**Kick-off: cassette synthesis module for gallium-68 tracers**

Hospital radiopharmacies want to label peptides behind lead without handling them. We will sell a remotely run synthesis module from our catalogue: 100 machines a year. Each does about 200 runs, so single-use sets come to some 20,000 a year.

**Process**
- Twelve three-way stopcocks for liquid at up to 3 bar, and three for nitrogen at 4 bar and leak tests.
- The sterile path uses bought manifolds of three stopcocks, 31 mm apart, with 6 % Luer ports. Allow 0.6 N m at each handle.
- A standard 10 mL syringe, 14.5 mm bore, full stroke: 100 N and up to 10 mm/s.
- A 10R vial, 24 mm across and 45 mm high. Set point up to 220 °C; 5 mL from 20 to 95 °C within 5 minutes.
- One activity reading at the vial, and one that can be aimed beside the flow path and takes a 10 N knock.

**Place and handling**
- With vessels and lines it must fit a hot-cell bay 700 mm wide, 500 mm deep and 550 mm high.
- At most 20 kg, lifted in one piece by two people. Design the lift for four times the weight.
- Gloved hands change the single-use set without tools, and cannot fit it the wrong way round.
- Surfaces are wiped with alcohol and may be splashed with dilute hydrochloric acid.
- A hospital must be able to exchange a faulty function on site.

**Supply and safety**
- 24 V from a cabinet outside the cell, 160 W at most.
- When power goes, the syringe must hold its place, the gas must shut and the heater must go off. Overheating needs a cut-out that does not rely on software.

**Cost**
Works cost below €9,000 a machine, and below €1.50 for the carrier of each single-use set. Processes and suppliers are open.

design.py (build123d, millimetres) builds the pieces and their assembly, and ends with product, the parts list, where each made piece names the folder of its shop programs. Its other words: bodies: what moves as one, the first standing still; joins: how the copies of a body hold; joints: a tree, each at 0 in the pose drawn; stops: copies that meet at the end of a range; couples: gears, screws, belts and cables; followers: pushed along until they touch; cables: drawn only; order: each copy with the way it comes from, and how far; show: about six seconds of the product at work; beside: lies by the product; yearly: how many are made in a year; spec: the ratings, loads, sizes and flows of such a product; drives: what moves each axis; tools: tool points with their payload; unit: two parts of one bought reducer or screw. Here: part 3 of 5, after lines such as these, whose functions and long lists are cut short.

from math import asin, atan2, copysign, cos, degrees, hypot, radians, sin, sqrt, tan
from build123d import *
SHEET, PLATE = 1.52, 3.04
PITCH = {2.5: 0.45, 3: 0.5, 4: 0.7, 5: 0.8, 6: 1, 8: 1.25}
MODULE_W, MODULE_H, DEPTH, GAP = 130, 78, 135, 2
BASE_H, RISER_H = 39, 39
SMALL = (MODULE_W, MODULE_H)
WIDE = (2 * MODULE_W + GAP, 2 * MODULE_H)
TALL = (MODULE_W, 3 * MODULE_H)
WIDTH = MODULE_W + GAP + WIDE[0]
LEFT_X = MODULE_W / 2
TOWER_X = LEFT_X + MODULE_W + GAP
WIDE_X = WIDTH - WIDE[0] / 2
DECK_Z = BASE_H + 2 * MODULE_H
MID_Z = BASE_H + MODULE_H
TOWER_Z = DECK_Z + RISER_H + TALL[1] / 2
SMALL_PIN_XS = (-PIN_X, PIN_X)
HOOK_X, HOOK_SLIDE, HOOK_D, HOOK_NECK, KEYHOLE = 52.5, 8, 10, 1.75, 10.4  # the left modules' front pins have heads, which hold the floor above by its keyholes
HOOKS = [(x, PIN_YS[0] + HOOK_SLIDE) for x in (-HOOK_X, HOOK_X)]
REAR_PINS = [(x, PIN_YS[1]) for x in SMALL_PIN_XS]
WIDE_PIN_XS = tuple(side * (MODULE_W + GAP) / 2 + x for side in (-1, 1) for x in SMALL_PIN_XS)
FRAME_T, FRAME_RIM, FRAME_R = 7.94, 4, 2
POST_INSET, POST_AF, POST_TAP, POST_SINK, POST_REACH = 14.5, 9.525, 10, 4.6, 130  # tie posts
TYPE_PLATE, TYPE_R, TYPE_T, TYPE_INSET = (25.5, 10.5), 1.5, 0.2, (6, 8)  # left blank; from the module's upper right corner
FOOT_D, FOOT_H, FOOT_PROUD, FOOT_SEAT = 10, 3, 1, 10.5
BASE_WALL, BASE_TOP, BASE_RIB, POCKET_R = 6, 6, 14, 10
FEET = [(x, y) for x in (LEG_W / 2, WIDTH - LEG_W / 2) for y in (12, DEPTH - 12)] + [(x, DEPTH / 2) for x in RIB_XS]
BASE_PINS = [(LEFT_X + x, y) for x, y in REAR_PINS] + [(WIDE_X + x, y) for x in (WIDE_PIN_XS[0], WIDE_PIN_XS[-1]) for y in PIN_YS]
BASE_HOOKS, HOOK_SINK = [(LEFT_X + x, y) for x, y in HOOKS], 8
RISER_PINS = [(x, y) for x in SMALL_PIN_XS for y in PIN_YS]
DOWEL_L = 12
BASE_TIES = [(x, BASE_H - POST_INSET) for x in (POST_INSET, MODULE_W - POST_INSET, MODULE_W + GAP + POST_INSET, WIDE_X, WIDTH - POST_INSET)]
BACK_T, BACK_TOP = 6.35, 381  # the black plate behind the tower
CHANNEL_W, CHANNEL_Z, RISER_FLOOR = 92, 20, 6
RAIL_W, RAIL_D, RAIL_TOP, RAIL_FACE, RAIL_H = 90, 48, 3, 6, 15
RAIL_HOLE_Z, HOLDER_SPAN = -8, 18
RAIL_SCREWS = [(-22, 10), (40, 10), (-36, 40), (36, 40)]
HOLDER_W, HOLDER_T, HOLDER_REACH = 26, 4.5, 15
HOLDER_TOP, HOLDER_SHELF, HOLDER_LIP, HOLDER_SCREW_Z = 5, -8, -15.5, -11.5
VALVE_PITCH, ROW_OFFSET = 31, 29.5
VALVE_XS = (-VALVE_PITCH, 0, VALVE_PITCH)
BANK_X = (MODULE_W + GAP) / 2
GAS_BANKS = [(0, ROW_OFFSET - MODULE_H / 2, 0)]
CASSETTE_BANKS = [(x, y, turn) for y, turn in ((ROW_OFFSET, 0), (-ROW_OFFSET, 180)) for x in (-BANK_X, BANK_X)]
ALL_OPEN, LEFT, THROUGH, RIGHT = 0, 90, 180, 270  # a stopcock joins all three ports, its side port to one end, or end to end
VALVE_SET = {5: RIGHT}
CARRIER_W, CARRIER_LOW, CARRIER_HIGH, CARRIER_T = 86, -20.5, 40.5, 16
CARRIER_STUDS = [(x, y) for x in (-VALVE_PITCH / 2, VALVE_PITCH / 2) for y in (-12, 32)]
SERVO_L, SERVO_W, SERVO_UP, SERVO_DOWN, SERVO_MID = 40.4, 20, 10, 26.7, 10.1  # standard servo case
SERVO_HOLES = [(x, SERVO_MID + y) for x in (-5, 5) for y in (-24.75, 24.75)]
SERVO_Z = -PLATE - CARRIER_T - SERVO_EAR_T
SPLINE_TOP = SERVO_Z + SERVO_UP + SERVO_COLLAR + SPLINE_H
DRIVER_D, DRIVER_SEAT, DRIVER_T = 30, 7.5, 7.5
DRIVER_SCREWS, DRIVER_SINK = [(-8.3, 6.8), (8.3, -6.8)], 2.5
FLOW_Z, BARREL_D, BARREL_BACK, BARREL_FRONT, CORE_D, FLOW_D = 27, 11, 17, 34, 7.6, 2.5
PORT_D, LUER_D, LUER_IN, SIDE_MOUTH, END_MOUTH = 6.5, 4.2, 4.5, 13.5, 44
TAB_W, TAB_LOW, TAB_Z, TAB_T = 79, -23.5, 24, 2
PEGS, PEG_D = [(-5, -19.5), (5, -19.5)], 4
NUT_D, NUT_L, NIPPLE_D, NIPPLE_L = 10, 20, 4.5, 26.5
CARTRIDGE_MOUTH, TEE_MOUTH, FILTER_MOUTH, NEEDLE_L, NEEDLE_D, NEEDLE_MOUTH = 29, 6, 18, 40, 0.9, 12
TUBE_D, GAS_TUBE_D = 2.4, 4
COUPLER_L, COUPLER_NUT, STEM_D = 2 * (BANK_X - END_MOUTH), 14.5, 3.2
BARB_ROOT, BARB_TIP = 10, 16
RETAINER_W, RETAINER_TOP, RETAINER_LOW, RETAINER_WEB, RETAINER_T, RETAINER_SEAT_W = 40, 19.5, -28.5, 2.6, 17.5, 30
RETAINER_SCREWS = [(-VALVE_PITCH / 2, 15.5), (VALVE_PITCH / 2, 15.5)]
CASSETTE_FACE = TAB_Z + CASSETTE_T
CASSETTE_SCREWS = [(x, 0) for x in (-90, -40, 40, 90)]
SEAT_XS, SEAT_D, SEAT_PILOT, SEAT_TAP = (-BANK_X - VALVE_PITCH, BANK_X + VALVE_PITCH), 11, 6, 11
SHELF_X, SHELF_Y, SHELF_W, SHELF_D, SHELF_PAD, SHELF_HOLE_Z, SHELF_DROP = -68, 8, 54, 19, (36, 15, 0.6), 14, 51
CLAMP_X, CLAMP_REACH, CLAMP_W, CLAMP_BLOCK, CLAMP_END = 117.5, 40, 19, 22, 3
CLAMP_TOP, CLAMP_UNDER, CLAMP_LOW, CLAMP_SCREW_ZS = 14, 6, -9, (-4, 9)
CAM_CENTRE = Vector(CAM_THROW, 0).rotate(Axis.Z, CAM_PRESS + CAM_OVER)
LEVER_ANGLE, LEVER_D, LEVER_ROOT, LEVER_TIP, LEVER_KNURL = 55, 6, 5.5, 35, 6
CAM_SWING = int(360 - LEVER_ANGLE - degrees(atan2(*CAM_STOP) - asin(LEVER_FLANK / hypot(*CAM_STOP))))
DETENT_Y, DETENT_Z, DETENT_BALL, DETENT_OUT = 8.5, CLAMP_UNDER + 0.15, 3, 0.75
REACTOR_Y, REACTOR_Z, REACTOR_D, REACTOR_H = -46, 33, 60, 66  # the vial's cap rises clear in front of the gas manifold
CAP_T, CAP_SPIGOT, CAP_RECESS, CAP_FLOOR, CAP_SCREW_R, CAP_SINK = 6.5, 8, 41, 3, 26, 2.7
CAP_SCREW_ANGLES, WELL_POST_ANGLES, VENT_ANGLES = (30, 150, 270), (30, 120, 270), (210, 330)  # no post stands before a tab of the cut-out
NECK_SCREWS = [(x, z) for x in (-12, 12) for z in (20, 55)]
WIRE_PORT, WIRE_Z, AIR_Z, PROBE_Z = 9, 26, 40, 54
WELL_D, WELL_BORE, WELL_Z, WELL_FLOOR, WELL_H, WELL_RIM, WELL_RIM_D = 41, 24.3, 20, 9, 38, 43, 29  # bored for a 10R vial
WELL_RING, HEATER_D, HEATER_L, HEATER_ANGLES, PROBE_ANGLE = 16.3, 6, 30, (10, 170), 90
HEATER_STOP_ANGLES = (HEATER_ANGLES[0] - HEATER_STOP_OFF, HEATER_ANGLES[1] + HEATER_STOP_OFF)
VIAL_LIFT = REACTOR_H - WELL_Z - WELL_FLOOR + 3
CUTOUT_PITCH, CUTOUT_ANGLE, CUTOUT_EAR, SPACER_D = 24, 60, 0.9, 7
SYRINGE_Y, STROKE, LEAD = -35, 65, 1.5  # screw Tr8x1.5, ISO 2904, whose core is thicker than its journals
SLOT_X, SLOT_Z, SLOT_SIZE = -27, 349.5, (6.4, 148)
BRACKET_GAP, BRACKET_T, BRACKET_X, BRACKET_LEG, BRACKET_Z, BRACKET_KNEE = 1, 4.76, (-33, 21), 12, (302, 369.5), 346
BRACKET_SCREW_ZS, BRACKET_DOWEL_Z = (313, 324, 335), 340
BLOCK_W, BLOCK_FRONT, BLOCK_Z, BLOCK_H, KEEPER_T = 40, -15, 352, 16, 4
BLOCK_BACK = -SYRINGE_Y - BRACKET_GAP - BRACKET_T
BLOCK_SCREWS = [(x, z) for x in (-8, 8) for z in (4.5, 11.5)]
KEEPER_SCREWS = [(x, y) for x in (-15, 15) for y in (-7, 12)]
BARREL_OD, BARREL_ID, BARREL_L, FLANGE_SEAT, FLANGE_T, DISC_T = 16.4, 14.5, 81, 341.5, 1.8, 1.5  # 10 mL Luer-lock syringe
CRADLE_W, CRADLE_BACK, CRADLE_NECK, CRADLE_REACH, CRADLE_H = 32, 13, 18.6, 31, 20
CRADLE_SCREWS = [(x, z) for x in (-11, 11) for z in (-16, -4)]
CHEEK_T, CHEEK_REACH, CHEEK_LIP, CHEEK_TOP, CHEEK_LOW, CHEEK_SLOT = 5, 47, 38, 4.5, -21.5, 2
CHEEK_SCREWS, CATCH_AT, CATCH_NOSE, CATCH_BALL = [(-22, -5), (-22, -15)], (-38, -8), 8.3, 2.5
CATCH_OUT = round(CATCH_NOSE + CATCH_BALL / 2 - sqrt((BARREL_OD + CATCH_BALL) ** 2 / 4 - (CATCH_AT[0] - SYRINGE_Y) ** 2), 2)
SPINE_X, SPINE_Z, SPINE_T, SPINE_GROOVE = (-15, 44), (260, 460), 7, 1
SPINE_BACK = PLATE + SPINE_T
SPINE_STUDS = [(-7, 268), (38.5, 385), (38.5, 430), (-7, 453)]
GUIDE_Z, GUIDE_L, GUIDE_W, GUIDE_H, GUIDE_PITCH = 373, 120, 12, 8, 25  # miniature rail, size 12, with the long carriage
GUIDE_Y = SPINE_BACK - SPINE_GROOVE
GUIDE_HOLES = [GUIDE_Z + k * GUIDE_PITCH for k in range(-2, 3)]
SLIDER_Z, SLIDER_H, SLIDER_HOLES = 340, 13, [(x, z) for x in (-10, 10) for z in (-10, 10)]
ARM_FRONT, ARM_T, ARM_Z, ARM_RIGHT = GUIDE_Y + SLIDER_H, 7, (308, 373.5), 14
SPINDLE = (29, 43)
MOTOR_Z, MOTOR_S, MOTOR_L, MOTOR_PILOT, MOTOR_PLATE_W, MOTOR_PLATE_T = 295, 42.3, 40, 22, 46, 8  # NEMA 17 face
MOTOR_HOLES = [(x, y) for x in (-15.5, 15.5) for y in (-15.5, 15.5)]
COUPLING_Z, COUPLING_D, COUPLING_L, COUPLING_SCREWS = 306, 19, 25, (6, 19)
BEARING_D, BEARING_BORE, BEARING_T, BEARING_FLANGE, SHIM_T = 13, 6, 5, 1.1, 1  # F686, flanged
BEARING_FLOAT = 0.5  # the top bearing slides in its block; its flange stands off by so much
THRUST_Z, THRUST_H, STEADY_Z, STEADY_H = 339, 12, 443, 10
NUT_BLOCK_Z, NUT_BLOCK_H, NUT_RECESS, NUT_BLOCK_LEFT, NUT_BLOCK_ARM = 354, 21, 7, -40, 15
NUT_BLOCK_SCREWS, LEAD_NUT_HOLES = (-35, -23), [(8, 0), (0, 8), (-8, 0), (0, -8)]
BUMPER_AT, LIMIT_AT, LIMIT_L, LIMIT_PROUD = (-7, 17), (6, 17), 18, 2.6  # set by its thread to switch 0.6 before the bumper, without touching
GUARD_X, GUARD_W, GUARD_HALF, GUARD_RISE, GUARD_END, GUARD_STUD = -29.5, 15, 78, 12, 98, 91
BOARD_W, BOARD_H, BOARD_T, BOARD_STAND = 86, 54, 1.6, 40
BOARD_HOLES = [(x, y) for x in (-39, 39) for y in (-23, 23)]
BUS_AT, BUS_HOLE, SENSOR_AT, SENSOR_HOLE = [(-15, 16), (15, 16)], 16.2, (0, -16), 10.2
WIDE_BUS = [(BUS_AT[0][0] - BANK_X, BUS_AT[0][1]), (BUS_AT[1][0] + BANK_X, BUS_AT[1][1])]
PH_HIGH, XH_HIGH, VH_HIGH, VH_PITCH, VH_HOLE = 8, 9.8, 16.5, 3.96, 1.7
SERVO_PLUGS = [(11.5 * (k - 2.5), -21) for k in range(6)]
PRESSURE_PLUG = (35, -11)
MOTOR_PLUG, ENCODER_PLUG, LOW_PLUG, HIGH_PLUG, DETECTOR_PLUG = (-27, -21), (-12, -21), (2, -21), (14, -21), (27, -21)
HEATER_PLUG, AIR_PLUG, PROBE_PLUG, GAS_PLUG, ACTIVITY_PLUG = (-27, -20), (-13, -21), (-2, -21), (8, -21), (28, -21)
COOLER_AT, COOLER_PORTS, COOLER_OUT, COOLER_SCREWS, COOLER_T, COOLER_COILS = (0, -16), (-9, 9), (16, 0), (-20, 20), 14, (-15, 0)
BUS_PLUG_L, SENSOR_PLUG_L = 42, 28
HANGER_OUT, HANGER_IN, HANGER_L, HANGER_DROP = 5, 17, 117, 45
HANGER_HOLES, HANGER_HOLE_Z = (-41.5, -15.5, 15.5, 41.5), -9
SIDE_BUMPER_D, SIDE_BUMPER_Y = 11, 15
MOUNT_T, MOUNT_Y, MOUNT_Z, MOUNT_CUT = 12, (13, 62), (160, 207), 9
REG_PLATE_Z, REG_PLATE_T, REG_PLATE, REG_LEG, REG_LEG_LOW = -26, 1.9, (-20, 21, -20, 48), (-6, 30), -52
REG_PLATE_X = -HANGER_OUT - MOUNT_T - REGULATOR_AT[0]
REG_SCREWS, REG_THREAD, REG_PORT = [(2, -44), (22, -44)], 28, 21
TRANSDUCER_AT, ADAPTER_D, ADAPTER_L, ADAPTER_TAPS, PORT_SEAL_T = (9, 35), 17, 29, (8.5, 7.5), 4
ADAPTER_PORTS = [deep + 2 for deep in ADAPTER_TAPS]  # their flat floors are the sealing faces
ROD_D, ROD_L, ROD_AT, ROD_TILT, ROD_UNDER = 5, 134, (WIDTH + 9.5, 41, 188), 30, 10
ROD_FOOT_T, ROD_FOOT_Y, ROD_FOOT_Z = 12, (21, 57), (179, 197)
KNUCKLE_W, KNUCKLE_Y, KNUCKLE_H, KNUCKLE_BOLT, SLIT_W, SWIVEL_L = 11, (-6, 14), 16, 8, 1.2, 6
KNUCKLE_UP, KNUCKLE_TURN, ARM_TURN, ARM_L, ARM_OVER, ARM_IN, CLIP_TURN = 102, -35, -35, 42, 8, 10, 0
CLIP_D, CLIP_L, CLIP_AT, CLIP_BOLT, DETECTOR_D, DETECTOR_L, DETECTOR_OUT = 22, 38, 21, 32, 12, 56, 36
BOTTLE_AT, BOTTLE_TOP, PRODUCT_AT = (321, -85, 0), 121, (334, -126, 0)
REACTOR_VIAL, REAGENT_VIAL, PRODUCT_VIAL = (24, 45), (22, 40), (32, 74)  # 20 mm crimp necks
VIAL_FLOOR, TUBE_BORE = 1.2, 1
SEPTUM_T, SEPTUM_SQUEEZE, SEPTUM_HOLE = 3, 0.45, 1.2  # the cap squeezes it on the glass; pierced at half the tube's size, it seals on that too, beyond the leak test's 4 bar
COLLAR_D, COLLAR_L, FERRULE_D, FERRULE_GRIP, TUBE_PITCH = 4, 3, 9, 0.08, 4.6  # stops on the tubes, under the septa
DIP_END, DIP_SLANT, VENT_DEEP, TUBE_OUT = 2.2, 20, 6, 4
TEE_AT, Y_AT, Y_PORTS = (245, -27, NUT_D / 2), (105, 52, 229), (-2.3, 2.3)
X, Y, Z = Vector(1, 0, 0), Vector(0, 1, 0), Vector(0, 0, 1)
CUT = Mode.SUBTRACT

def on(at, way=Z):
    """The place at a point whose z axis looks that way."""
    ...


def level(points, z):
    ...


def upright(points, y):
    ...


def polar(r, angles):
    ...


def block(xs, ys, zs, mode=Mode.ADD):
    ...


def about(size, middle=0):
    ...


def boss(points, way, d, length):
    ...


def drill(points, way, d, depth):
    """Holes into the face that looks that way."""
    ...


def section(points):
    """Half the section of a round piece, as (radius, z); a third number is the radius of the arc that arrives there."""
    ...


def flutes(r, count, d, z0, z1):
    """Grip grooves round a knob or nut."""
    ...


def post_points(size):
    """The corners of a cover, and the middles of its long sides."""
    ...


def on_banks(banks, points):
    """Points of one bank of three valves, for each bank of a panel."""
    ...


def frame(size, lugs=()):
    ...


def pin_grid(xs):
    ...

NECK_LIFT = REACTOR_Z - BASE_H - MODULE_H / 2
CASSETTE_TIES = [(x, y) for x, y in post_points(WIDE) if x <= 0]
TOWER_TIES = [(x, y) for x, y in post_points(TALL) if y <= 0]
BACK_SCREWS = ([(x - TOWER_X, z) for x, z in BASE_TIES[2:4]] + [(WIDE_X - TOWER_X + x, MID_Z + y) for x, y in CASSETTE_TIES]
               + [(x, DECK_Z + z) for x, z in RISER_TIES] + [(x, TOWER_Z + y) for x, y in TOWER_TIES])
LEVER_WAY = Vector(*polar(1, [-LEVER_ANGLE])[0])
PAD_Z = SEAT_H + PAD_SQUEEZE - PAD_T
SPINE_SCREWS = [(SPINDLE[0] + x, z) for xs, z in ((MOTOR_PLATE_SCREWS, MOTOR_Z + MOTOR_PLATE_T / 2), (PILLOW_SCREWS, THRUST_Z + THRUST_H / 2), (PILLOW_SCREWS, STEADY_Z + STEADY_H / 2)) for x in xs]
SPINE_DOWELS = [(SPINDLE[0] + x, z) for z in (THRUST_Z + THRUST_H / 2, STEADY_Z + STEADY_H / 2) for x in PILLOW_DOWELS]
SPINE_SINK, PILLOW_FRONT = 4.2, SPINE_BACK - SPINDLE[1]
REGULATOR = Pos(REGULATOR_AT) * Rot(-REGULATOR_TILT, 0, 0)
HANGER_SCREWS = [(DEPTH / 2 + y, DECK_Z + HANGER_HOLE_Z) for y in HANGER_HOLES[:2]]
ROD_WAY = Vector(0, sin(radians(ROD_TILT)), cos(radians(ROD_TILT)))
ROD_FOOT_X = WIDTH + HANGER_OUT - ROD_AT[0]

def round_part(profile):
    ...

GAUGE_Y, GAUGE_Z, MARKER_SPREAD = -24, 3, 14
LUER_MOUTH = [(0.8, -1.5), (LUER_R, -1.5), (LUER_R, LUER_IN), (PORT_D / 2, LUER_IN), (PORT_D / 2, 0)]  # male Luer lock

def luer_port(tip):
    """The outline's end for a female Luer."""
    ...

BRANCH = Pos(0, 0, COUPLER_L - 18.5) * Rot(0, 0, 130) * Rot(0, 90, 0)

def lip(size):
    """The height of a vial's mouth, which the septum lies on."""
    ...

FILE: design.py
def vial(size):
    r, h = size[0] / 2, size[1]
    return round_part([(0, 0), (r - 1.5, 0), (r, 1.5, 1.5), (r, h - 14), (8, h - 9.5, 5), (8, h - 5), (9.8, h - 5), (9.8, lip(size)), (6.3, lip(size)), (6.3, h - 10.5), (r - 1.1, h - 14.5), (r - 1.1, VIAL_FLOOR), (0, VIAL_FLOOR)])


def vial_cap(size):
    h, top = size[1], lip(size) + SEPTUM_T - SEPTUM_SQUEEZE
    return round_part([(9.8, top), (9.8, h - 5), (8.5, h - 5), (8.5, h - 5.5), (10.3, h - 5.5), (10.3, top - 0.4), (9.5, top + 0.4, 0.8), (4.5, top + 0.4), (4.5, top)])


def septum(size, needles, d):
    """Pierced where the needles or tubes stand."""
    with BuildPart() as part:
        boss([(0, 0, lip(size))], Z, 19.6, SEPTUM_T)
        for needle in needles:
            drill([needle.position], needle.z_axis.direction, d, NEEDLE_L)
    return part.part


BOTTLE_NEEDLE = Pos(-6.5, 0, BOTTLE_TOP) * Rot(0, -13, 0) * Pos(0, 0, 16)
PRODUCT_NEEDLE = Pos(1.5, 0, PRODUCT_VIAL[1]) * Rot(0, 19, 0) * Pos(0, 0, 33)
VENT_NEEDLE = Pos(-2.6, 1.8, PRODUCT_VIAL[1]) * Rot(0, -12, 0) * Pos(0, 0, 8)
REAGENT_TUBE = Pos(0, 0, SHELF_DROP + TUBE_OUT)

REACTOR_TUBES = [Pos(0, y, REACTOR_VIAL[1] + TUBE_OUT) for y in about(TUBE_PITCH)[::-1]]  # vent, dip tube


def make_reactor_dip_tube():
    """Its slanted tip stands on the vial's floor."""
    tip = VIAL_FLOOR - REACTOR_TUBES[1].position.Z
    with BuildPart() as part:
        boss([(0, 0, 0)], -Z, TUBE_D, -tip)
        drill([(0, 0, 0)], Z, TUBE_BORE, -tip)
        split(bisect_by=Plane((0, -TUBE_D / 2, tip + 0.02), z_dir=(0, -sin(radians(DIP_SLANT)), cos(radians(DIP_SLANT)))))
    return part.part


def make_tube_ferrule():
    with BuildPart() as part:
        boss([(0, 0, 0)], -Z, FERRULE_D, COLLAR_L)
        drill([(0, y, 0) for y in about(TUBE_PITCH)], Z, TUBE_D - FERRULE_GRIP, COLLAR_L)
    return part.part


def make_bottle():
    top = BOTTLE_TOP - 2
    return round_part([(0, 0), (20.5, 0), (23.5, 3, 3), (23.5, 60), (9, 101, 70), (9, 103), (10.3, 104), (9, 105), (9, top), (8, top), (8, 100.6), (22.5, 60, -69), (22.5, 3), (20.5, 1), (0, 1)])


def make_bottle_cap():
    top = BOTTLE_TOP
    with BuildPart() as part:
        revolve(section([(0.8, top - 2), (9, top - 2), (9, top - 14), (10.8, top - 14), (10.5, top), (PORT_D / 2, top)] + luer_port(top + 1 + LUER_IN)), Axis.Z)
        flutes(11, 20, 1.5, top - 13, top)
        drill([(6, 0, top)], Z, 0.8, 2)  # vent
        drill([BOTTLE_NEEDLE.position], BOTTLE_NEEDLE.z_axis.direction, NEEDLE_D, NEEDLE_L)
    return part.part


def make_y_piece():
    with BuildPart() as part:
        revolve(section([(0, 0), (4.5, 0), (5.2, 2), (5.2, 10), (3.2, 12), (3.2, 16), (0, 16)]), Axis.Z)
        drill([(0, 0, 16)], Z, GAS_TUBE_D, 6)
        drill([(0, 0, 16)], Z, 3, 12)
        drill([(x, 0, 0) for x in Y_PORTS], -Z, GAS_TUBE_D, 6)
    return part.part


SYRINGE_TIP = -BARREL_L - 11


def make_syringe_barrel():
    r, bore = BARREL_OD / 2, BARREL_ID / 2
    with BuildPart() as part:
        with BuildSketch():
            RectangleRounded(30, 19, 6)
        extrude(amount=FLANGE_T)
        revolve(section([(x, SYRINGE_TIP + z) for x, z in LUER_MOUTH] + [(4.8, SYRINGE_TIP), (4.8, -BARREL_L - 2), (r, -BARREL_L), (r, 0), (0.8, 0)]), Axis.Z)
        drill([(0, 0, FLANGE_T)], Z, BARREL_ID, BARREL_L + FLANGE_T - 0.5)
        for k in range(1, 51):  # a tick to each 0.2 mL, a long one to each millilitre
            block(about(9), (-r - 1, (0.3 if k % 5 else 0.6) - r), about(0.3, 0.5 - BARREL_L + 1.21 * k), CUT)
    return part.part


PISTON_Z = 0.6 - BARREL_L


def make_syringe_plunger():
    top = BLOCK_Z - FLANGE_SEAT
    with BuildPart() as part:
        block(about(12), about(1.2), (PISTON_Z + 6, top))
        block(about(1.2), about(12), (PISTON_Z + 6, top))
        boss([(0, 0, PISTON_Z + 5)], Z, 13.5, 1.2)
        boss([(0, 0, top)], Z, 19, DISC_T)
    return part.part


def make_syringe_piston():
    r, z = BARREL_ID / 2, PISTON_Z
    return round_part([(0, z), (r, z), (r, z + 1.5), (r - 0.6, z + 2.5), (r, z + 3.5), (r, z + 5), (0, z + 5)])


def make_syringe_luer():
    return round_part([(0.8, -18), (1.8, -18), (2.8, -15), (2.8, -5), (PORT_D / 2, -4)] + luer_port(LUER_IN))


# ---- Where the pieces go, and in which order
PLACES, ORDER, JOINS, BODIES, JOINTS, DRIVES, FOLLOWERS, STOPS = {}, [], [], {"frame": []}, [], [], [], []
HERE, FACING, FLIP = Location(), Rot(90, 0, 0), Rot(180, 0, 0)


class Unit:
    """What is put together on the bench as one; its places and ways count from its frame."""

    def __init__(self, name, frame=HERE, steps=None):
        self.name, self.frame, self.steps = name, frame, [] if steps is None else steps

    def at(self, place):
        return Unit(self.name, self.frame * place, self.steps)

    def point(self, *xyz):
        return (self.frame * Pos(*xyz)).position

    def way(self, way):
        return self.point(way) - self.frame.position

    def put(self, piece, places=(HERE,)):
        known = PLACES.setdefault(piece, [])
        known += [self.frame * place for place in places]
        return [f"{piece}-{k + 1}" for k in range(len(known) - len(places), len(known))]

    def step(self, names, way, travel=60, **more):
        self.steps.append({"put": [*names], "from": [round(v, 4) for v in self.way(way)], "travel": travel, **more} if self.steps else {"put": [*names]})
        return names

    def fit(self, piece, way=Z, places=(HERE,), travel=60):
        return self.step(self.put(piece, places), way, travel)

    def fix(self, piece, points, way, travel=40):
        """Screws, nuts, pins and the like, which go in along their own axis."""
        return self.fit(piece, way, [on(p, way) for p in points], travel)

    def bought(self, pieces, way=Z, places=(HERE,), travel=60):
        """The parts of one bought unit, in one step."""
        names = [self.put(piece, places) for piece in pieces]
        for unit in zip(*names):
            self.step(list(unit), way, travel)
        return names

    def take(self, unit, way, travel=160, **more):
        ORDER.append({"group": unit.name, "steps": unit.steps})
        self.step(["@" + unit.name], way, travel, **more)


def join(names, others, how):
    JOINS.extend([name, others[k % len(others)], how] for k, name in enumerate(names))


def joint(name, kind, moves, at, axis, span=None, on="frame", **more):
    BODIES[name] = moves
    JOINTS.append({"name": name, "type": kind, "on": on, "moves": name, "at": at, "axis": axis, **({"range": span} if span else {}), **more})


def sprung_ball(name, unit, plunger, stroke, out, presses):
    """A ball plunger, screwed in from behind, whose ball stands out by so much."""
    ball = unit.put(plunger + " ball")
    unit.step(unit.put(plunger) + ball, -Z, 30)
    joint(name, "slide", ball, unit.point(0, 0, 0), unit.way(-Z), (round(out - stroke, 2), out))
    FOLLOWERS.append({"joint": name, "between": ball + presses, "toward": -1})
    return ball


HEATER = Pos(LEFT_X, 0, BASE_H + MODULE_H / 2) * FACING
GAS = Pos(LEFT_X, 0, MID_Z + MODULE_H / 2) * FACING
CASSETTE = Pos(WIDE_X, 0, MID_Z) * FACING
TOWER = Pos(TOWER_X, 0, TOWER_Z) * FACING
REACTOR = Pos(LEFT_X, REACTOR_Y, REACTOR_Z)
SYRINGE = Pos(TOWER_X, SYRINGE_Y, FLANGE_SEAT)
ROD = Pos(ROD_AT) * Rot(-ROD_TILT, 0, 0)
KNUCKLE = ROD * Pos(0, 0, KNUCKLE_UP) * Rot(0, 0, KNUCKLE_TURN)
SWIVEL = KNUCKLE * Pos(KNUCKLE_W + SWIVEL_L, KNUCKLE_BOLT, 0) * Rot(ARM_TURN, 0, 0) * Pos(0, -KNUCKLE_BOLT, 0)
CLIP = SWIVEL * Pos(0, 0, ARM_OVER + ARM_IN - ARM_L) * Rot(0, 0, CLIP_TURN)
DETECTOR = CLIP * on((0, 0, -CLIP_AT), -Y)
COVER_IN = SHEET - DEPTH
BOARD_Z = COVER_IN + BOARD_STAND
MOUTHS = {}  # where a tube or lead leaves a fitting, and which way


def mouth(name, unit, z):
    MOUTHS[name] = (unit.point(0, 0, z), unit.way(Z))


def housing(name, frame, kind, size, sheet=None):
    unit, (w, h) = Unit(name + " module", frame), size
    shell = unit.fit(sheet or kind + " wrap")
    if size == TALL:
        closer = unit.fit("Tall wall", Z, [Pos(w / 2 - SHEET, 0, -DEPTH / 2) * Rot(0, -90, 0) * Rot(0, 0, 90)], DEPTH)
    else:
        closer = unit.fit(kind + " floor", Z, [Pos(0, SHEET - h / 2, -DEPTH / 2) * Rot(-90, 0, 0)], DEPTH)
    frames = unit.fit(kind + " front frame") + unit.fit(kind + " frame", -Z, [Pos(0, 0, -DEPTH) * Rot(0, 180, 0)])
    join(frames + closer, shell, "weld")
    join(frames, closer, "weld")
    return unit


def top_fittings(unit, size, pins=(), handles=(), hanger=None, hooks=()):
    """Stacking pins, hook pins and handles; the driver reaches their screws through the floor's pin holes."""
    top = size[1] / 2
    for piece, points in (("Stacking pin", pins), ("Hook pin", hooks)):
        if points:
            unit.fix(piece, [(x, top, -y) for x, y in points], Y)
    if hanger:
        unit.take(hanger[1], Y, 80)
    for x in handles:
        unit.fit("Handle", Y, [Pos(x, top + (SHEET if hanger and x == hanger[0] else 0), -DEPTH / 2) * Rot(-90, 0, 0)])
    unit.fix("Button screw M4x8", [(x, top - SHEET, -y) for x, y in (*pins, *hooks, *pin_grid(handles))], -Y, 20)


def side_hanger(name, place, block_name, block_place, bumper=False):
    unit = Unit(name, place)
    sheet = unit.fit("Side hanger")
    world = Unit(name, HERE, unit.steps)
    out = unit.way(-X)
    world.fit(block_name, out, [block_place])
    world.fix("Button screw M4x10", [(unit.point(SHEET - HANGER_OUT, 0, 0).X, y, z) for y, z in HANGER_SCREWS], -out)
    if bumper:
        join(world.fit("Side bumper", out, [on((unit.point(-HANGER_OUT, 0, 0).X, SIDE_BUMPER_Y, DECK_Z + HANGER_HOLE_Z), -out)], 10), sheet, "glue")
    return unit


def front_panel(name, frame, size, studs=()):
    unit = Unit(name.lower() + " front", frame)
    plate = unit.fit(name + " panel")
    for stud, points in (("Weld stud M4x12", post_points(size)), *studs):
        join(unit.fix(stud, level(points, -PLATE), -Z), plate, "weld")
    if size != WIDE:
        join(unit.fit("Type plate", Z, [Pos(*((side - long) / 2 - inset for side, long, inset in zip(size, TYPE_PLATE, TYPE_INSET)))], 10), plate, "glue")
    return unit


def rear_cover(name, frame, kind, boards, bus, sensor=False):
    unit = Unit(name.lower() + " back", frame)
    plate = unit.fit(name + " cover", Z, [Pos(0, 0, -DEPTH)])
    join(unit.fit(kind + " gasket", Z, [Pos(0, 0, COVER_IN)]), plate, "glue")
    for what, points in (("Bus socket", bus), ("Sensor socket", [SENSOR_AT] * sensor)):
        if points:
            unit.fix(what, level(points, -DEPTH), -Z)
            unit.fix(what + " nut", level(points, COVER_IN), Z)
    if name == "Heater":
        valve = unit.at(Pos(*COOLER_AT, COVER_IN))
        valve.fit("Valve block")
        valve.fix("Button screw M3x6", [(x, 0, -SHEET) for x in COOLER_SCREWS], -Z)
        valve.fix("Air fitting", [(x, 0, 0) for x in COOLER_PORTS], -Z)
        valve.fix("Air fitting", [(*COOLER_OUT, COOLER_T)], Z)
    for k, (piece, x, plugs) in enumerate(boards):
        card = Unit(f"{name.lower()} board {k + 1}", frame * Pos(x, 0, BOARD_Z))
        laminate = card.fit(piece)
        for plug, points in plugs:
            join(card.fit(plug, Z, [Pos(*p, BOARD_T) for p in points]), laminate, "solder")
        join(card.fit("Bus plug", -Z, [Pos(*p) * Rot(0, 180, 0) for p in BUS_AT]), laminate, "solder")
        holes = [(x + u, v) for u, v in BOARD_HOLES]
        unit.fix("Standoff", level(holes, COVER_IN), Z)
        unit.fix("Button screw M3x6", level(holes, -DEPTH), -Z)
        unit.take(card, Z, 60)
        unit.fix("Button screw M3x6", level(holes, BOARD_Z + BOARD_T), Z)
    return unit


def close(module, front, back, size, straps=(), later=()):
    """The posts clamp the panel to its frame, and it stays when the cover comes off. The later screws go in once the module is stacked."""
    module.take(front, Z)
    module.fit("Tie post", -Z, [Pos(*p, -FRAME_T) for p in post_points(size)], DEPTH)
    module.take(back, -Z, 80)
    if plain := [p for p in post_points(size) if p not in (*straps, *later)]:
        module.fix("Button screw M4x10", level(plain, -DEPTH), -Z)
    if straps:
        module.fit("Tie strap", -Z, [Pos(x, y - POST_INSET, -DEPTH) for x, y in straps])
        module.fix("Flange screw M4x12", level(straps, -DEPTH - PLATE), -Z)


LOW_POSTS, HIGH_POSTS = ([(x, y) for x, y in post_points(SMALL) if y * side > 0] for side in (-1, 1))


def bank_place(bank):
    return Pos(*bank[:2]) * Rot(0, 0, bank[2])


def valve_places(bank, first):
    """Number and place of a bank's three valves, from the left, and how each is turned."""
    xs = VALVE_XS[::-1] if bank[2] else VALVE_XS
    return [(first + k, Pos(x, 0), Rot(0, 0, VALVE_SET.get(first + k, 0))) for k, x in enumerate(xs)]


def valve_drives(front, bank, first, retainer=False):
    unit = front.at(bank_place(bank))
    carrier = unit.fit("Servo carrier", -Z, [Pos(0, 0, -PLATE)])
    bushes = unit.fit("Bush", Z, [Pos(x, 0) for x in VALVE_XS])
    join(bushes, carrier, "press")
    unit.fix("Nut M3", level(CARRIER_STUDS, -PLATE - CARRIER_T), -Z)
    join(unit.fit("Lip seal", Z, [Pos(x, 0) for x in VALVE_XS]), bushes, "press")
    if retainer:
        unit.fit("Manifold retainer")
        unit.fix("Pan screw M3x25", level(RETAINER_SCREWS, RETAINER_T), Z)
    for number, place, turn in valve_places(bank, first):
        fixed, turning = unit.at(place), unit.at(place * turn)
        moves = turning.fit("Driver shaft")
        case, output = fixed.put("Servo", [Pos(0, 0, SERVO_Z)]), turning.put("Servo output", [Pos(0, 0, SERVO_Z)])
        fixed.step(case + output, -Z)  # on any tooth of the spline: its zero is taught afterwards
        moves += output + turning.fix("Flange screw M3x4", [(0, 0, SPLINE_TOP)], Z)  # all screws of a driver go in with thread lock
        fixed.fix("Cap screw M4x10", level(SERVO_HOLES, SERVO_Z), -Z)  # last, when the shaft has centred the servo
        moves += turning.fit("Driver head", Z, [Pos(0, 0, DRIVER_SEAT)])
        moves += turning.fix("Cap screw M2.5x8", level(DRIVER_SCREWS, DRIVER_SEAT + DRIVER_T - DRIVER_SINK), Z)
        start = VALVE_SET.get(number, 0)
        joint(f"V{number}", "hinge", moves, fixed.point(0, 0, 0), -Y, (ALL_OPEN - start, RIGHT - start))
        DRIVES.append({"joint": f"V{number}", "by": case + output, "rated": 0.6, "peak": 1.75, "speed": 300})  # 2 N m at 6.8 V, run at 6
        MOUTHS[f"servo {number}"] = (fixed.point(0, SERVO_MID - SERVO_L / 2, SERVO_Z - SERVO_DOWN + 4), fixed.way(-Y))


def manifold(unit, bank, first, way, caps=True):
    unit = unit.at(bank_place(bank))
    body, parts = unit.put("Manifold"), []
    for number, place, turn in valve_places(bank, first):
        colour = ("Red", "Yellow", "Blue")[VALVE_XS.index(round(place.position.X))]
        moves = unit.put(colour + " stopcock", [place * turn]) + (unit.put("Stopcock cap", [place * turn]) if caps else [])
        BODIES[f"V{number}"] += moves
        parts += moves
    unit.step(body + parts, way)
    return body, {number: unit.at(place * Pos(0, SIDE_MOUTH, FLOW_Z) * Rot(-90, 0, 0)) for number, place, _ in valve_places(bank, first)}


def end_port(unit, bank, side):
    return unit.at(Pos(*bank[:2]) * on((side * END_MOUTH, 0, FLOW_Z), X * side))


def luer(port, piece, into, travel=30):
    """Pushes a male Luer into its taper."""
    names = port.fit(piece, travel=travel)
    join(names, into, "press")
    return names


def tube_end(name, port, into):
    lock, nipple = port.bought(["Luer nut", "Luer nipple"], travel=12)
    join(lock + nipple, nipple + into, "press")
    mouth(name, port, NIPPLE_L)
    return nipple


def heater_module():
    module = housing("heater", HEATER, "Small", SMALL, "Heater wrap")
    top_fittings(module, SMALL, REAR_PINS, hooks=HOOKS)
    pot = Unit("reactor", REACTOR)
    under = pot.at(Pos(0, 0, WELL_Z))
    under.fit("Heater well")
    under.fit("Cartridge heater", -Z, [Pos(p) for p in polar(WELL_RING, HEATER_ANGLES)])
    under.fix("Flange screw M4x10", level(polar(WELL_RING, HEATER_STOP_ANGLES), 0), -Z)  # tight on the well; the heaters keep 1 of end play to grow in
    under.fix("Temperature probe", level(polar(WELL_RING, [PROBE_ANGLE]), 0), -Z)
    under.fit("Thermal cut-out", -Z, [Rot(0, 0, CUTOUT_ANGLE) * FLIP])
    under.fix("Cap screw M3x5", level(polar(CUTOUT_PITCH / 2, (CUTOUT_ANGLE, CUTOUT_ANGLE + 180)), -CUTOUT_EAR), -Z)
    pot.fit("Well spacer", -Z, [Pos(*p, CAP_FLOOR) for p in polar(WELL_RING, WELL_POST_ANGLES)])
    pot.fit("Reactor cap", -Z)
    pot.fix("Sunk screw M3x25", level(polar(WELL_RING, WELL_POST_ANGLES), 0), -Z)
    jacket = pot.fit("Reactor jacket", travel=80)
    pot.fix("Cap screw M2.5x10", level(polar(CAP_SCREW_R, CAP_SCREW_ANGLES), CAP_SINK), -Z)
    join(pot.fit("Wire seal", Y, [Pos(0, -REACTOR_Y, WIRE_Z) * Rot(-90, 0, 0)]), jacket, "press")  # keeps the cooling air out of the module
    join(pot.fix("Insert M5x8", [(0, -REACTOR_Y, AIR_Z)], Y), jacket, "press")  # melted in
    pot.fix("Air fitting", [(0, -REACTOR_Y, AIR_Z)], Y)
    pot.fix("Reactor detector", [(0, -REACTOR_Y, PROBE_Z)], Y)
    front = front_panel("Heater", HEATER, SMALL)
    front.take(pot, Z, 60)
    front.fix("Cap screw M4x12", [(x, z + NECK_LIFT, -PLATE) for x, z in NECK_SCREWS], -Z)
    plugs = [("Heater plug", [HEATER_PLUG]), ("Two-way plug", [AIR_PLUG, GAS_PLUG]), ("Two-way sensor plug", [PROBE_PLUG]), ("Three-way sensor plug", [ACTIVITY_PLUG])]
    close(module, front, rear_cover("Heater", HEATER, "Small", [("Heater board", 0, plugs)], BUS_AT), SMALL, LOW_POSTS, HIGH_POSTS)
    return module


VALVE_BOARD_PLUGS = [("Three-way plug", SERVO_PLUGS), ("Three-way sensor plug", [PRESSURE_PLUG])]


def gas_module():
    module = housing("gas", GAS, "Small", SMALL)
    hanger = side_hanger("left hanger", Pos(0, DEPTH / 2, DECK_Z), "Regulator mount", Pos(-HANGER_OUT, MOUNT_Y[0], MOUNT_Z[0]))
    top_fittings(module, SMALL, handles=SMALL_PIN_XS, hanger=(SMALL_PIN_XS[0], hanger))
    front = front_panel("Gas", GAS, SMALL, [("Weld stud M3x20", on_banks(GAS_BANKS, CARRIER_STUDS))])
    valve_drives(front, GAS_BANKS[0], 1, retainer=True)
    close(module, front, rear_cover("Gas", GAS, "Small", [("Valve board", 0, VALVE_BOARD_PLUGS)], BUS_AT, sensor=True), SMALL, LOW_POSTS)
    return module


def clamp_place(side):
    return Pos(WIDE_X + side * CLAMP_X, -CLAMP_REACH, MID_Z)


def cassette_cam(machine, side, post, ball):
    name = "left cam" if side < 0 else "right cam"
    unit = machine.at(clamp_place(side))
    cam = Unit(name, unit.frame * (HERE if side < 0 else Rot(0, 180, 0)))
    moves = cam.fit("Clamp cam")
    lever = cam.fix("Clamp lever", [CAM_CENTRE + LEVER_WAY * LEVER_ROOT], LEVER_WAY)
    join(lever, moves, "press")
    unit.take(cam, -Y, 40, path=[[0, 0, -1], [0, -40, 0]])  # under the detent's ball
    unit.fix("Cam screw", [(0, 0, CLAMP_UNDER)], -Z)  # with thread lock
    joint(name, "hinge", moves + lever, unit.point(0, 0, 0), Z * side, (0, CAM_SWING), holds_by=ball + moves)
    STOPS.extend([{"joint": name, "at": 0, "between": moves + ["Cassette plate-1"]}, {"joint": name, "at": CAM_SWING, "between": lever + post}])


def cassette_module():
    module = housing("cassette", CASSETTE, "Wide", WIDE)
    hanger = side_hanger("right hanger", Pos(WIDTH, DEPTH / 2, DECK_Z) * Rot(0, 0, 180), "Rod foot", Pos(ROD_AT), bumper=True)
    top_fittings(module, WIDE, pin_grid(WIDE_PIN_XS[:2]), WIDE_PIN_XS[2:], (WIDE_PIN_XS[-1], hanger))
    front = front_panel("Cassette", CASSETTE, WIDE, [("Weld stud M3x20", on_banks(CASSETTE_BANKS, CARRIER_STUDS))])
    seats = [name for piece, x in zip(("Key seat", "Cassette seat"), SEAT_XS) for name in front.fix(piece, [(x, 0, 0)], Z)]
    front.fix("Flange screw M4x10", [(x, 0, -PLATE) for x in SEAT_XS], -Z)
    join(front.fix("Seat pad", [(x, 0, PAD_Z) for x in SEAT_XS], Z), seats, "press")
    posts = []
    for k, (name, side) in enumerate((("left", -1), ("right", 1))):
        clamp = Unit(front.name, clamp_place(side), front.steps)
        post = clamp.fit("Clamp post", -Y)
        join(clamp.fix("Insert M5x8", [(0, 0, CLAMP_UNDER)], -Z), post, "press")  # melted in
        front.fix("Cap screw M4x12", [(side * CLAMP_X, z, -PLATE) for z in CLAMP_SCREW_ZS], -Z)
        ball = sprung_ball(name + " detent", clamp.at(on((0, DETENT_Y, DETENT_Z), -Z)), "Cam detent", 0.9, DETENT_OUT, [f"Clamp cam-{k + 1}"])
        clamp.fix("Thin nut M5", [(0, DETENT_Y, CLAMP_TOP)], Z)
        posts.append((side, post, ball))
    for k, bank in enumerate(CASSETTE_BANKS):
        valve_drives(front, bank, 4 + 3 * k)
    boards = [("Valve board", x, VALVE_BOARD_PLUGS) for x in (-BANK_X, BANK_X)]
    close(module, front, rear_cover("Cassette", CASSETTE, "Wide", boards, WIDE_BUS), WIDE, [(WIDE[0] / 2 - POST_INSET, POST_INSET - WIDE[1] / 2)], CASSETTE_TIES)
    return module, posts


def bearing_block(name, z, high, nose):
    unit = Unit(name.lower(), Pos(TOWER_X + SPINDLE[0], SPINDLE[1], z))
    housing_block = unit.fit(name)
    face, back = (high, 0) if nose == Z else (0, high)
    unit.fit("Limit switch", -nose, [on(Vector(*LIMIT_AT, face) + nose * LIMIT_PROUD, nose)], 30)
    unit.fix("Switch nut", [(*LIMIT_AT, back)], -nose)
    join(unit.fit("Bumper", nose, [on((*BUMPER_AT, face), -nose)]), housing_block, "glue")
    MOUTHS[name] = (unit.point(*LIMIT_AT, face) + nose * (LIMIT_PROUD - LIMIT_L), -nose)
    return unit


def syringe_drive():
    spindle = Unit("spindle", Pos(TOWER_X + SPINDLE[0], SPINDLE[1]))
    nut_z, shim_z = NUT_BLOCK_Z + NUT_BLOCK_H - NUT_RECESS, THRUST_Z - BEARING_FLANGE - SHIM_T
    turns, slides = spindle.put("Lead screw", [Pos(0, 0, THRUST_Z)]), spindle.put("Lead nut", [Pos(0, 0, nut_z)])
    spindle.step(turns + slides, Z)
    slides += spindle.fit("Nut block", -Z, [Pos(0, 0, NUT_BLOCK_Z)], 80) + spindle.fix("Cap screw M3x10", level(LEAD_NUT_HOLES, nut_z + 3.5), Z)
    rings = ["Bearing inner ring", "Bearing outer ring"]
    top = spindle.bought(rings, Z, [on((0, 0, STEADY_Z - BEARING_FLOAT), -Z)], 20)  # pressed home on its shoulder
    upper = spindle.bought(rings, -Z, [on((0, 0, THRUST_Z + THRUST_H), Z)], 40)  # pressed home by its inner ring
    spindle.take(bearing_block("Thrust block", THRUST_Z, THRUST_H, Z), -Z, 50)  # pressed on while a split plate backs the bearing's flange
    lower = spindle.bought(rings, -Z, [on((0, 0, THRUST_Z), -Z)], 30)  # pressed in with a sleeve that bears on both rings
    spindle.take(bearing_block("Steady block", STEADY_Z, STEADY_H, -Z), Z, 50)
    inner = top[0] + upper[0] + lower[0]
    join(upper[1] + lower[1], ["Thrust block-1"], "press")
    join(inner, turns[:1], "press")
    turns += inner
    turns += spindle.fit("Shim", -Z, [Pos(0, 0, shim_z)]) + spindle.fix("Thin nut M6", [(0, 0, shim_z)], -Z)  # set to no end play; it and the set screws take thread lock
    turns += spindle.fit("Coupling", -Z, [Pos(0, 0, COUPLING_Z)]) + spindle.fix("Set screw M3x6", [(0, 8, COUPLING_Z + COUPLING_SCREWS[1])], Y)
    motor = Unit("motor", spindle.frame * Pos(0, 0, MOTOR_Z))
    motor.fit("Motor plate")
    turns += motor.bought(["Motor", "Motor encoder", "Motor shaft"], -Z)[2]
    motor.fix("Cap screw M3x12", level(MOTOR_HOLES, MOTOR_PLATE_T), Z)
    drive = Unit("syringe drive", Pos(TOWER_X, 0, 0))
    spine = drive.fit("Spine", Y, [Pos(0, PLATE, SPINE_Z[0])])
    join(drive.fix("Dowel 3x10", upright(SPINE_DOWELS, SPINE_BACK - 5), Y), spine, "press")
    slides += drive.put("Guide slider", [Pos(0, GUIDE_Y, SLIDER_Z)])
    drive.step(drive.put("Guide rail", [Pos(0, GUIDE_Y, GUIDE_Z)]) + slides[-1:], Y)
    for holes, aside in ((GUIDE_HOLES[2:], 0), (GUIDE_HOLES[:2], STROKE)):
        screws = drive.put("Cap screw M3x8", [on((0, GUIDE_Y + GUIDE_H - 4.5, z), Y) for z in holes])
        drive.step(screws, Y, 30, **({"aside": {slides[-1]: [0, 0, aside]}} if aside else {}))
    arm = Unit("carriage arm", drive.frame)
    arm_block = arm.fit("Carriage arm", Y, [Pos(0, 0, SLIDER_Z)])
    dowel_pin = arm.fix("Dowel 3x8", [(SLOT_X, 5 - BRACKET_GAP, BRACKET_DOWEL_Z)], -Y)  # pressed in before the arm sits on the slider
    join(dowel_pin, arm_block, "press")
    drive.take(arm, Y, 60)
    slides += arm_block + dowel_pin + drive.fix("Cap screw M3x10", [(x, ARM_FRONT + ARM_T, SLIDER_Z + z) for x, z in SLIDER_HOLES], Y)
    drive.take(spindle, Y, 80)
    drive.fix("Cap screw M4x10", upright(SPINE_SCREWS[2:], PLATE + SPINE_SINK), -Y)
    slides += drive.fix("Cap screw M4x20", [(SPINDLE[0] + x, ARM_FRONT + ARM_T + NUT_BLOCK_ARM, NUT_BLOCK_Z + NUT_BLOCK_H / 2) for x in NUT_BLOCK_SCREWS], Y)
    drive.take(motor, -Z, 80)
    drive.fix("Cap screw M4x10", upright(SPINE_SCREWS[:2], PLATE + SPINE_SINK), -Y)
    turns += spindle.put("Set screw M3x6", [on((0, 8, COUPLING_Z + COUPLING_SCREWS[0]), Y)])
    drive.step(turns[-1:], Y, 30)
    return drive, slides, turns

def tower_module():
    module = housing("tower", TOWER, "Tall", TALL)
    lifted = lambda points: [(x, z - TOWER_Z) for x, z in points]
    guard_studs = [(GUARD_X, SLOT_Z + side * GUARD_STUD) for side in (-1, 1)]
    front = front_panel("Tower", TOWER, TALL, [("Weld stud M4x12", lifted(SPINE_STUDS)), ("Weld stud M3x8", lifted(guard_studs))])
    unit = Unit(front.name, Pos(TOWER_X, 0, 0), front.steps)
    cradle = unit.at(Pos(0, 0, FLANGE_SEAT))
    cradle.fit("Barrel cradle", -Y)
    cradle.fix("Sunk screw M3x10", upright(CRADLE_SCREWS, PLATE), Y)
    for side in (-1, 1):
        cradle.fit("Barrel cheek", X * side, [Pos(side * (CRADLE_NECK + CHEEK_T) / 2, 0)])
        cradle.fix("Pan screw M3x12", [(side * (CRADLE_NECK / 2 + CHEEK_T), y, z) for y, z in CHEEK_SCREWS], X * side)
    drive, slides, turns = syringe_drive()
    unit.take(drive, Y, 80)
    unit.fix("Nut M4", upright(SPINE_STUDS, SPINE_BACK), Y)
    unit.fit("Slot guard", Y, [Pos(GUARD_X, PLATE, SLOT_Z)])
    unit.fix("Washer M3", upright(guard_studs, PLATE + SHEET), Y)
    unit.fix("Nut M3", upright(guard_studs, PLATE + SHEET + 0.5), Y)
    grip = Unit("plunger holder", Pos(TOWER_X, SYRINGE_Y, BLOCK_Z))
    slides += grip.fit("Plunger block") + grip.fit("Plunger keeper", -Z) + grip.fix("Sunk screw M3x10", level(KEEPER_SCREWS, -KEEPER_T), -Z)
    slides += grip.fit("Plunger bracket", Y, [Pos(0, BLOCK_BACK + BRACKET_T) * FACING]) + grip.fix("Sunk screw M3x12", upright(BLOCK_SCREWS, BLOCK_BACK + BRACKET_T), Y)
    unit.take(grip, -Y, 70)
    slides += unit.fix("Pan screw M3x12", [(SLOT_X, -BRACKET_GAP - BRACKET_T, z) for z in BRACKET_SCREW_ZS], -Y)
    joint("plunger", "slide", slides, grip.point(0, 0, 0), Z, (0, STROKE))
    joint("spindle", "hinge", turns, (TOWER_X + SPINDLE[0], SPINDLE[1], THRUST_Z), Z)
    DRIVES.append({"joint": "plunger", "by": ["Motor-1", "Motor shaft-1"], "rated": 100, "peak": 150, "speed": 10})  # at the driver's ceiling of 0.56 A
    STOPS.extend({"joint": "plunger", "at": at, "between": ["Nut block-1", f"Bumper-{k + 1}"]} for k, at in enumerate((0, STROKE)))
    plugs = [("Four-way plug", [MOTOR_PLUG]), ("Four-way sensor plug", [ENCODER_PLUG]), ("Three-way plug", [LOW_PLUG, HIGH_PLUG]), ("Three-way sensor plug", [DETECTOR_PLUG])]
    close(module, front, rear_cover("Tower", TOWER, "Tall", [("Syringe board", 0, plugs)], BUS_AT, sensor=True), TALL, later=TOWER_TIES)
    return module


def riser_unit():
    unit = Unit("riser", Pos(TOWER_X, 0, DECK_Z))
    riser = unit.fit("Riser")
    join(unit.fix("Dowel 6x12", level(RISER_PINS, RISER_H - DOWEL_L / 2), Z), riser, "press")
    rail = unit.at(Pos(0, 0, CHANNEL_Z))
    rail.fit("Holder rail")
    rail.fix("Sunk screw M3x8", level(RAIL_SCREWS, RAIL_TOP), Z)
    holder = rail.at(Pos(VALVE_PITCH, -RAIL_FACE, RAIL_HOLE_Z))
    holder.fit("Holder bracket", -Y)
    holder.fix("Button screw M4x10", [(x, -HOLDER_T, 0) for x in about(HOLDER_SPAN)], -Y)
    holder.fit("Holder fork", -Z, [Pos(0, HOLDER_T - HOLDER_REACH, HOLDER_SHELF)])
    holder.fix("Cap screw M3x12", [(x, -HOLDER_REACH, HOLDER_SCREW_Z) for x in about(HOLDER_SPAN)], -Y)
    return unit


def regulator_unit(machine):
    unit = machine.at(REGULATOR)
    plate = unit.at(Pos(0, 0, REG_PLATE_Z))
    plate.fit("Regulator bracket", -X)
    unit.fix("Button screw M4x10", [(REG_PLATE_X - REG_PLATE_T, y, z) for y, z in REG_SCREWS], -X)
    sensor = plate.at(Pos(*TRANSDUCER_AT))
    sensor.fit("Sensor adapter", -Z, [Pos(0, 0, -REG_PLATE_T)], 30)
    sensor.fit("Port seal", Z, [Pos(0, 0, -REG_PLATE_T - ADAPTER_PORTS[0])], 30)  # squeezed 15 % by the sensor's stud
    transducer = sensor.fit("Pressure sensor")
    join(sensor.fit("Pressure plug"), transducer, "press")  # held by its coupling nut
    MOUTHS["pressure plug"] = (sensor.point(26, 0, 50), X)
    port = sensor.at(on((0, 0, -REG_PLATE_T - ADAPTER_L), -Z))
    port.fit("Tube nut", travel=20)
    mouth("pressure port", port, 13)
    dial = Pos(0, GAUGE_Y + 3, GAUGE_Z) * FACING
    parts = [name for piece in ("Regulator body", "Regulator bonnet", "Regulator knob") for name in unit.put(piece)]
    parts += [name for piece in ("Gauge dial", "Gauge pointer", "Gauge window") for name in unit.put(piece, [dial])]
    parts += unit.put("Gauge marker", [dial * Rot(0, 0, turn) for turn in about(MARKER_SPREAD)])
    unit.step(parts + unit.put("Regulator screw", [on((x, -15, -22), -Z) for x in (-15, 15)]), Z, 70)
    unit.fit("Regulator nut", -Z, travel=40)
    for name, side in (("regulator in", -1), ("regulator out", 1)):
        port = unit.at(on((side * REG_PORT, 0, 0), X * side))
        join(*port.bought(["Gas fitting", "Gas collar"], travel=12), "press")
        mouth(name, port, 13.5)


def detector_stand(machine):
    rod = machine.at(ROD).fit("Stand rod", Z, [Pos(0, 0, -ROD_UNDER)], 40)
    machine.at(Pos(ROD_AT)).fix("Set screw M4x5", [(ROD_FOOT_X + ROD_FOOT_T, 0, 0)], X)
    head = Unit("detector holder", KNUCKLE)
    swivel, clip = (Unit(head.name, frame, head.steps) for frame in (SWIVEL, CLIP))
    knuckles = head.fit("Knuckle")
    head.fix("Swivel spacer", [(KNUCKLE_W / 2, KNUCKLE_BOLT, 0)], X)
    knuckles += swivel.fit("Knuckle", X)
    for piece, x, way in (("Cap screw M4x35", -KNUCKLE_W / 2, -X), ("Nut M4", 1.5 * KNUCKLE_W + SWIVEL_L, X)):
        head.fix("Washer M4", [(x, KNUCKLE_BOLT, 0)], way)
        head.fix(piece, [Vector(x, KNUCKLE_BOLT, 0) + way * 0.8], way)
    arm = clip.fit("Stand arm", -Z, [Pos(0, 0, -ARM_IN)])
    holder = clip.fit("Detector clip", -Z)
    probe = Unit(head.name, DETECTOR, head.steps)
    detector = probe.fit("Stand detector")
    join(probe.fit("Detector plug", -Z), detector, "press")  # held by its push-pull latch
    clip.fix("Cap screw M3x16", [(CLIP_D / 2 - 4, 0, -CLIP_BOLT)], X)
    machine.take(head, ROD_WAY, 60)
    join(knuckles + holder, rod + arm + detector, "clamp")
    MOUTHS["detector"] = (probe.point(0, 0, DETECTOR_OUT - DETECTOR_L - 26), probe.way(-Z))


def cassette_set():
    unit = Unit("cassette", CASSETTE)
    unit.fit("Cassette bar", Z, [Pos(0, 0, TAB_Z)])
    ports, bodies = {}, {}
    for k in (0, 2):
        row = Unit(("upper row", "lower row")[k // 2], CASSETTE)
        left, right = CASSETTE_BANKS[k : k + 2]
        first, side_ports = manifold(row, left, 4 + 3 * k, Z)
        link = row.at(Pos(-COUPLER_L / 2, left[1], FLOW_Z) * Rot(0, 90, 0))
        socket = luer(link, "Coupler socket", first)
        coupler = link.fit("Luer coupler" if k else "Branch coupler", travel=30)
        join(coupler, socket, "glue")  # bonded when both tapers are tight and the manifolds lie on their pegs
        second, more_ports = manifold(row, right, 7 + 3 * k, -X if k else X)
        join(second, coupler, "press")
        unit.take(row, Z, 60)
        for body, found in ((first, side_ports), (second, more_ports)):
            ports.update({number: (Unit(unit.name, port.frame, unit.steps), body) for number, port in found.items()})
        bodies.update({(k, -1): first, (k, 1): second})
        if not k:
            ports["branch"] = (Unit(unit.name, link.frame * BRANCH * Pos(0, 0, TEE_MOUTH), unit.steps), coupler)
    plate = unit.fit("Cassette plate", Z, [Pos(0, 0, TAB_Z)])
    unit.fix("Plastics screw 3x14", level(CASSETTE_SCREWS, CASSETTE_FACE), Z)
    tube_end("branch", *ports["branch"])
    for number in (4, 5, 6, 10, 11, 12, 13, 15):
        tube_end(f"V{number}", *ports[number])
    for number, piece in ((7, "Vented spike"), (8, "Vent filter"), (9, "Mini spike"), (14, "Luer cap")):
        luer(ports[number][0], piece, ports[number][1])
    for side, name in ((-1, "left"), (1, "right")):
        tube_end("upper " + name, end_port(unit, CASSETTE_BANKS[side > 0], side), bodies[0, side])
        port = end_port(unit, CASSETTE_BANKS[2 + (side > 0)], side)
        cartridge, _ = port.bought(["Cartridge", "Sorbent"], travel=12)
        join(cartridge, bodies[2, side], "press")
        tube_end("lower " + name, port.at(Pos(0, 0, CARTRIDGE_MOUTH)), cartridge)
    hanging = Unit("reagent", Pos(unit.point(SHELF_X, SHELF_Y - SHELF_DROP, CASSETTE_FACE + SHELF_HOLE_Z)))
    rubber = hanging.fit("Reagent septum")
    dip = hanging.fit("Dip tube")
    join(dip, rubber, "press")
    join(hanging.fit("Stop collar", -Z, [Pos(0, 0, lip(REAGENT_VIAL))]), dip, "glue")  # the septum lies on it, so the vial can neither slide nor be blown off
    crimp(hanging, "Reagent vial", "Reagent cap")
    unit.take(hanging, -Y, 60)
    join(dip, plate, "glue")
    mouth("reagent", hanging.at(REAGENT_TUBE), 0)
    return unit


def crimp(unit, vessel, cap):
    """Closes a vial with the septum that carries its tubes."""
    glass = unit.fit(vessel, -Z)
    join(unit.fit(cap), glass, "crimp")
    return glass


def reactor_vial(machine):
    reactor = Unit("reactor vessel", REACTOR * Pos(0, 0, WELL_Z + WELL_FLOOR))
    rubber = reactor.fit("Reactor septum")
    tubes = reactor.fit("Reactor vent tube", Z, REACTOR_TUBES[:1]) + reactor.fit("Reactor dip tube", Z, REACTOR_TUBES[1:])  # the straight ends of the two PTFE lines
    join(tubes, rubber, "press")
    join(tubes, reactor.fit("Tube ferrule", -Z, [Pos(0, 0, lip(REACTOR_VIAL))]), "press")  # it stops both tubes under the septum, and the dip tube stops both on the floor
    glass = crimp(reactor, "Reactor vial", "Reactor vial cap")
    machine.take(reactor, Z, VIAL_LIFT, path=[[0, 0, VIAL_LIFT], [0, -REACTOR_D, 0]])
    join(glass, ["Heater well-1"], "rests")
    for name, place in zip(("reactor out", "reactor in"), REACTOR_TUBES):
        mouth(name, reactor.at(place), 0)


def vessels(machine):
    bottle = machine.at(Pos(BOTTLE_AT))
    _, cap = bottle.bought(["Bottle", "Bottle cap"], -Y, travel=120)
    tube_end("bottle", bottle.at(Pos(0, 0, BOTTLE_TOP + 1)), cap)
    vent = bottle.at(BOTTLE_NEEDLE)
    hub, needle = vent.bought(["Needle hub", "Needle"])
    join(needle, cap, "press")
    tube_end("bottle needle", vent.at(Pos(0, 0, NEEDLE_MOUTH)), hub)
    vial_at = machine.at(Pos(PRODUCT_AT))
    rubber = vial_at.bought(["Product vial", "Product cap", "Product septum"], -Y)[2]
    for place in (VENT_NEEDLE, PRODUCT_NEEDLE):
        hub, needle = vial_at.at(place).bought(["Needle hub", "Needle"])
        join(needle, rubber, "press")
    port = vial_at.at(PRODUCT_NEEDLE * Pos(0, 0, NEEDLE_MOUTH))
    sterile, _ = port.bought(["Sterile filter", "Filter rim"])
    join(sterile, hub, "press")
    tube_end("filter", port.at(Pos(0, 0, FILTER_MOUTH)), sterile)
    floor = machine.at(Pos(TEE_AT))
    tee = floor.fit("Luer tee", -Y)
    for name, way in (("tee left", -X), ("tee right", X), ("tee front", -Y)):
        tube_end(name, floor.at(on(way * TEE_MOUTH, way)), tee)
    machine.fit("Y piece", Z, [Pos(Y_AT)])


def build():
    machine = Unit("machine", HERE, [])
    base = machine.fit("Base")
    join(machine.fit("Foot", -Z, [Pos(*p, FOOT_H) for p in FEET], 20), base, "glue")
    join(machine.fix("Dowel 6x12", level(BASE_PINS, BASE_H - DOWEL_L / 2), Z), base, "press")
    machine.fix("Hook pin", level(BASE_HOOKS, BASE_H), Z)
    machine.fix("Cap screw M4x12", level(BASE_HOOKS, BASE_H - BASE_TOP), -Z, 50)
    heater = heater_module()
    cassette, posts = cassette_module()
    for unit in (heater, gas_module()):
        machine.take(unit, Z, 60, path=[[0, HOOK_SLIDE, 0], [0, 0, 60]])  # over the hook pins, and forward under their heads
    for unit in (cassette, riser_unit(), tower_module()):
        machine.take(unit, Z, 60)  # on four pins
    machine.fix("Flange screw M4x12", upright(BASE_TIES[:2] + BASE_TIES[4:], DEPTH + PLATE), Y)
    machine.at(HEATER).fix("Flange screw M4x12", level(HIGH_POSTS, -DEPTH - PLATE), -Z)
    rear = machine.at(Pos(TOWER_X, DEPTH) * FACING)
    rear.fit("Back plate", -Z)
    rear.fix("Flange screw M4x16", level(BACK_SCREWS, -BACK_T), -Z)
    regulator_unit(machine)
    detector_stand(machine)
    for name, frame, bus in (("cassette", CASSETTE, WIDE_BUS), ("gas", GAS, BUS_AT), ("heater", HEATER, BUS_AT), ("tower", TOWER, BUS_AT)):
        for k, at in enumerate(bus):
            port = machine.at(frame * on((*at, -DEPTH - 4), -Z))
            port.fit("Bus terminator" if (name, k) == ("tower", 1) else "Bus cable plug", travel=20)
            mouth(f"{name} bus {k + 1}", port, BUS_PLUG_L)
        if name in ("gas", "tower"):
            port = machine.at(frame * on((*SENSOR_AT, -DEPTH - 4), -Z))
            port.fit("Sensor cable plug", travel=20)
            mouth(name + " sensor", port, SENSOR_PLUG_L)
    test = Unit("gas manifold", GAS)
    body, ports = manifold(test, GAS_BANKS[0], 1, Z, caps=False)
    for number, port in ports.items():
        luer(port, "Gas Luer", body)
        mouth(f"V{number}", port, BARB_ROOT + 1)
    luer(end_port(test, GAS_BANKS[0], -1), "Luer cap", body)
    machine.take(test, -Y, 30)
    machine.at(GAS).fix("Pan screw M3x10", level(on_banks(GAS_BANKS, PEGS), TAB_Z + TAB_T), Z)
    reactor_vial(machine)
    machine.take(cassette_set(), -Y, 80)
    for post in posts:
        cassette_cam(machine, *post)
    syringe = machine.at(SYRINGE)
    barrel, plunger = syringe.put("Syringe barrel"), syringe.put("Syringe plunger") + syringe.put("Syringe piston")
    syringe.step(barrel + plunger, -Y, 40)  # the catches are set against it once; later syringes snap past their balls
    for name, side in (("left catch", -1), ("right catch", 1)):
        sprung_ball(name, machine.at(Pos(TOWER_X, 0, FLANGE_SEAT) * on((side * CATCH_NOSE, *CATCH_AT), X * -side)), "Barrel catch", 0.8, CATCH_OUT, barrel)
    BODIES["plunger"] += plunger
    tip = syringe.at(Pos(0, 0, SYRINGE_TIP))
    join(tip.fit("Syringe Luer", -Z, travel=10), barrel, "press")
    MOUTHS["syringe"] = (tip.point(0, 0, -18), -Z)
    knob = machine.fit("Plunger knob", Z, [Pos(TOWER_X, SYRINGE_Y, BLOCK_Z + DISC_T)], 30)
    joint("knob", "screw", knob, (TOWER_X, SYRINGE_Y, BLOCK_Z), Z, (0, 11 * 360), on="plunger", pitch=PITCH[8], comes_out=True)
    vessels(machine)
    ORDER.extend(machine.steps)


build()


def copies(piece, name):
    return [place * piece for place in PLACES[name]]


# ---- Tubes and cables
def line(d, finish, *points, frame=HERE):
    """A tube or cable from one fitting to another. A point is a fitting's name, a place, or a place and a way; places count from the frame."""
    unit, stations = Unit("", frame), []
    for k, p in enumerate(points):
        if isinstance(p, str):
            stations.append((MOUTHS[p][0], MOUTHS[p][1] * (-1 if k else 1)))
        else:
            stations.append((unit.point(*p[0]), unit.way(Vector(p[1]))) if len(p) == 2 else (unit.point(*p), None))
    through = []
    for k, (at, way) in enumerate(stations):
        if way is None:
            before, after = at - stations[max(k - 1, 0)][0], stations[min(k + 1, len(stations) - 1)][0] - at
            way = before * after.length**2 + after * before.length**2 if before.length and after.length else before + after
        through.append(["frame", [round(v, 2) for v in at], [round(v, 3) for v in way.normalized()]])
    return {"d": d, "finish": finish, "through": through}


def plug_top(at, x=0, high=XH_HIGH):
    return (x + at[0], at[1], BOARD_Z + BOARD_T + high), -Z


def liquid(*points):
    """Soft PVC, for what stays cold."""
    return line(TUBE_D, "#eef0ee plastic", *points)


def hot_liquid(*points):
    """PTFE, good to 260 C, from the reactor to its Luer."""
    return line(TUBE_D, "#e6e8e4 plastic", *points)


def gas(*points):
    return line(GAS_TUBE_D, "#3f86ad plastic", *points)


def bus(*points):
    return line(8, "#6b2f63 plastic", *points)
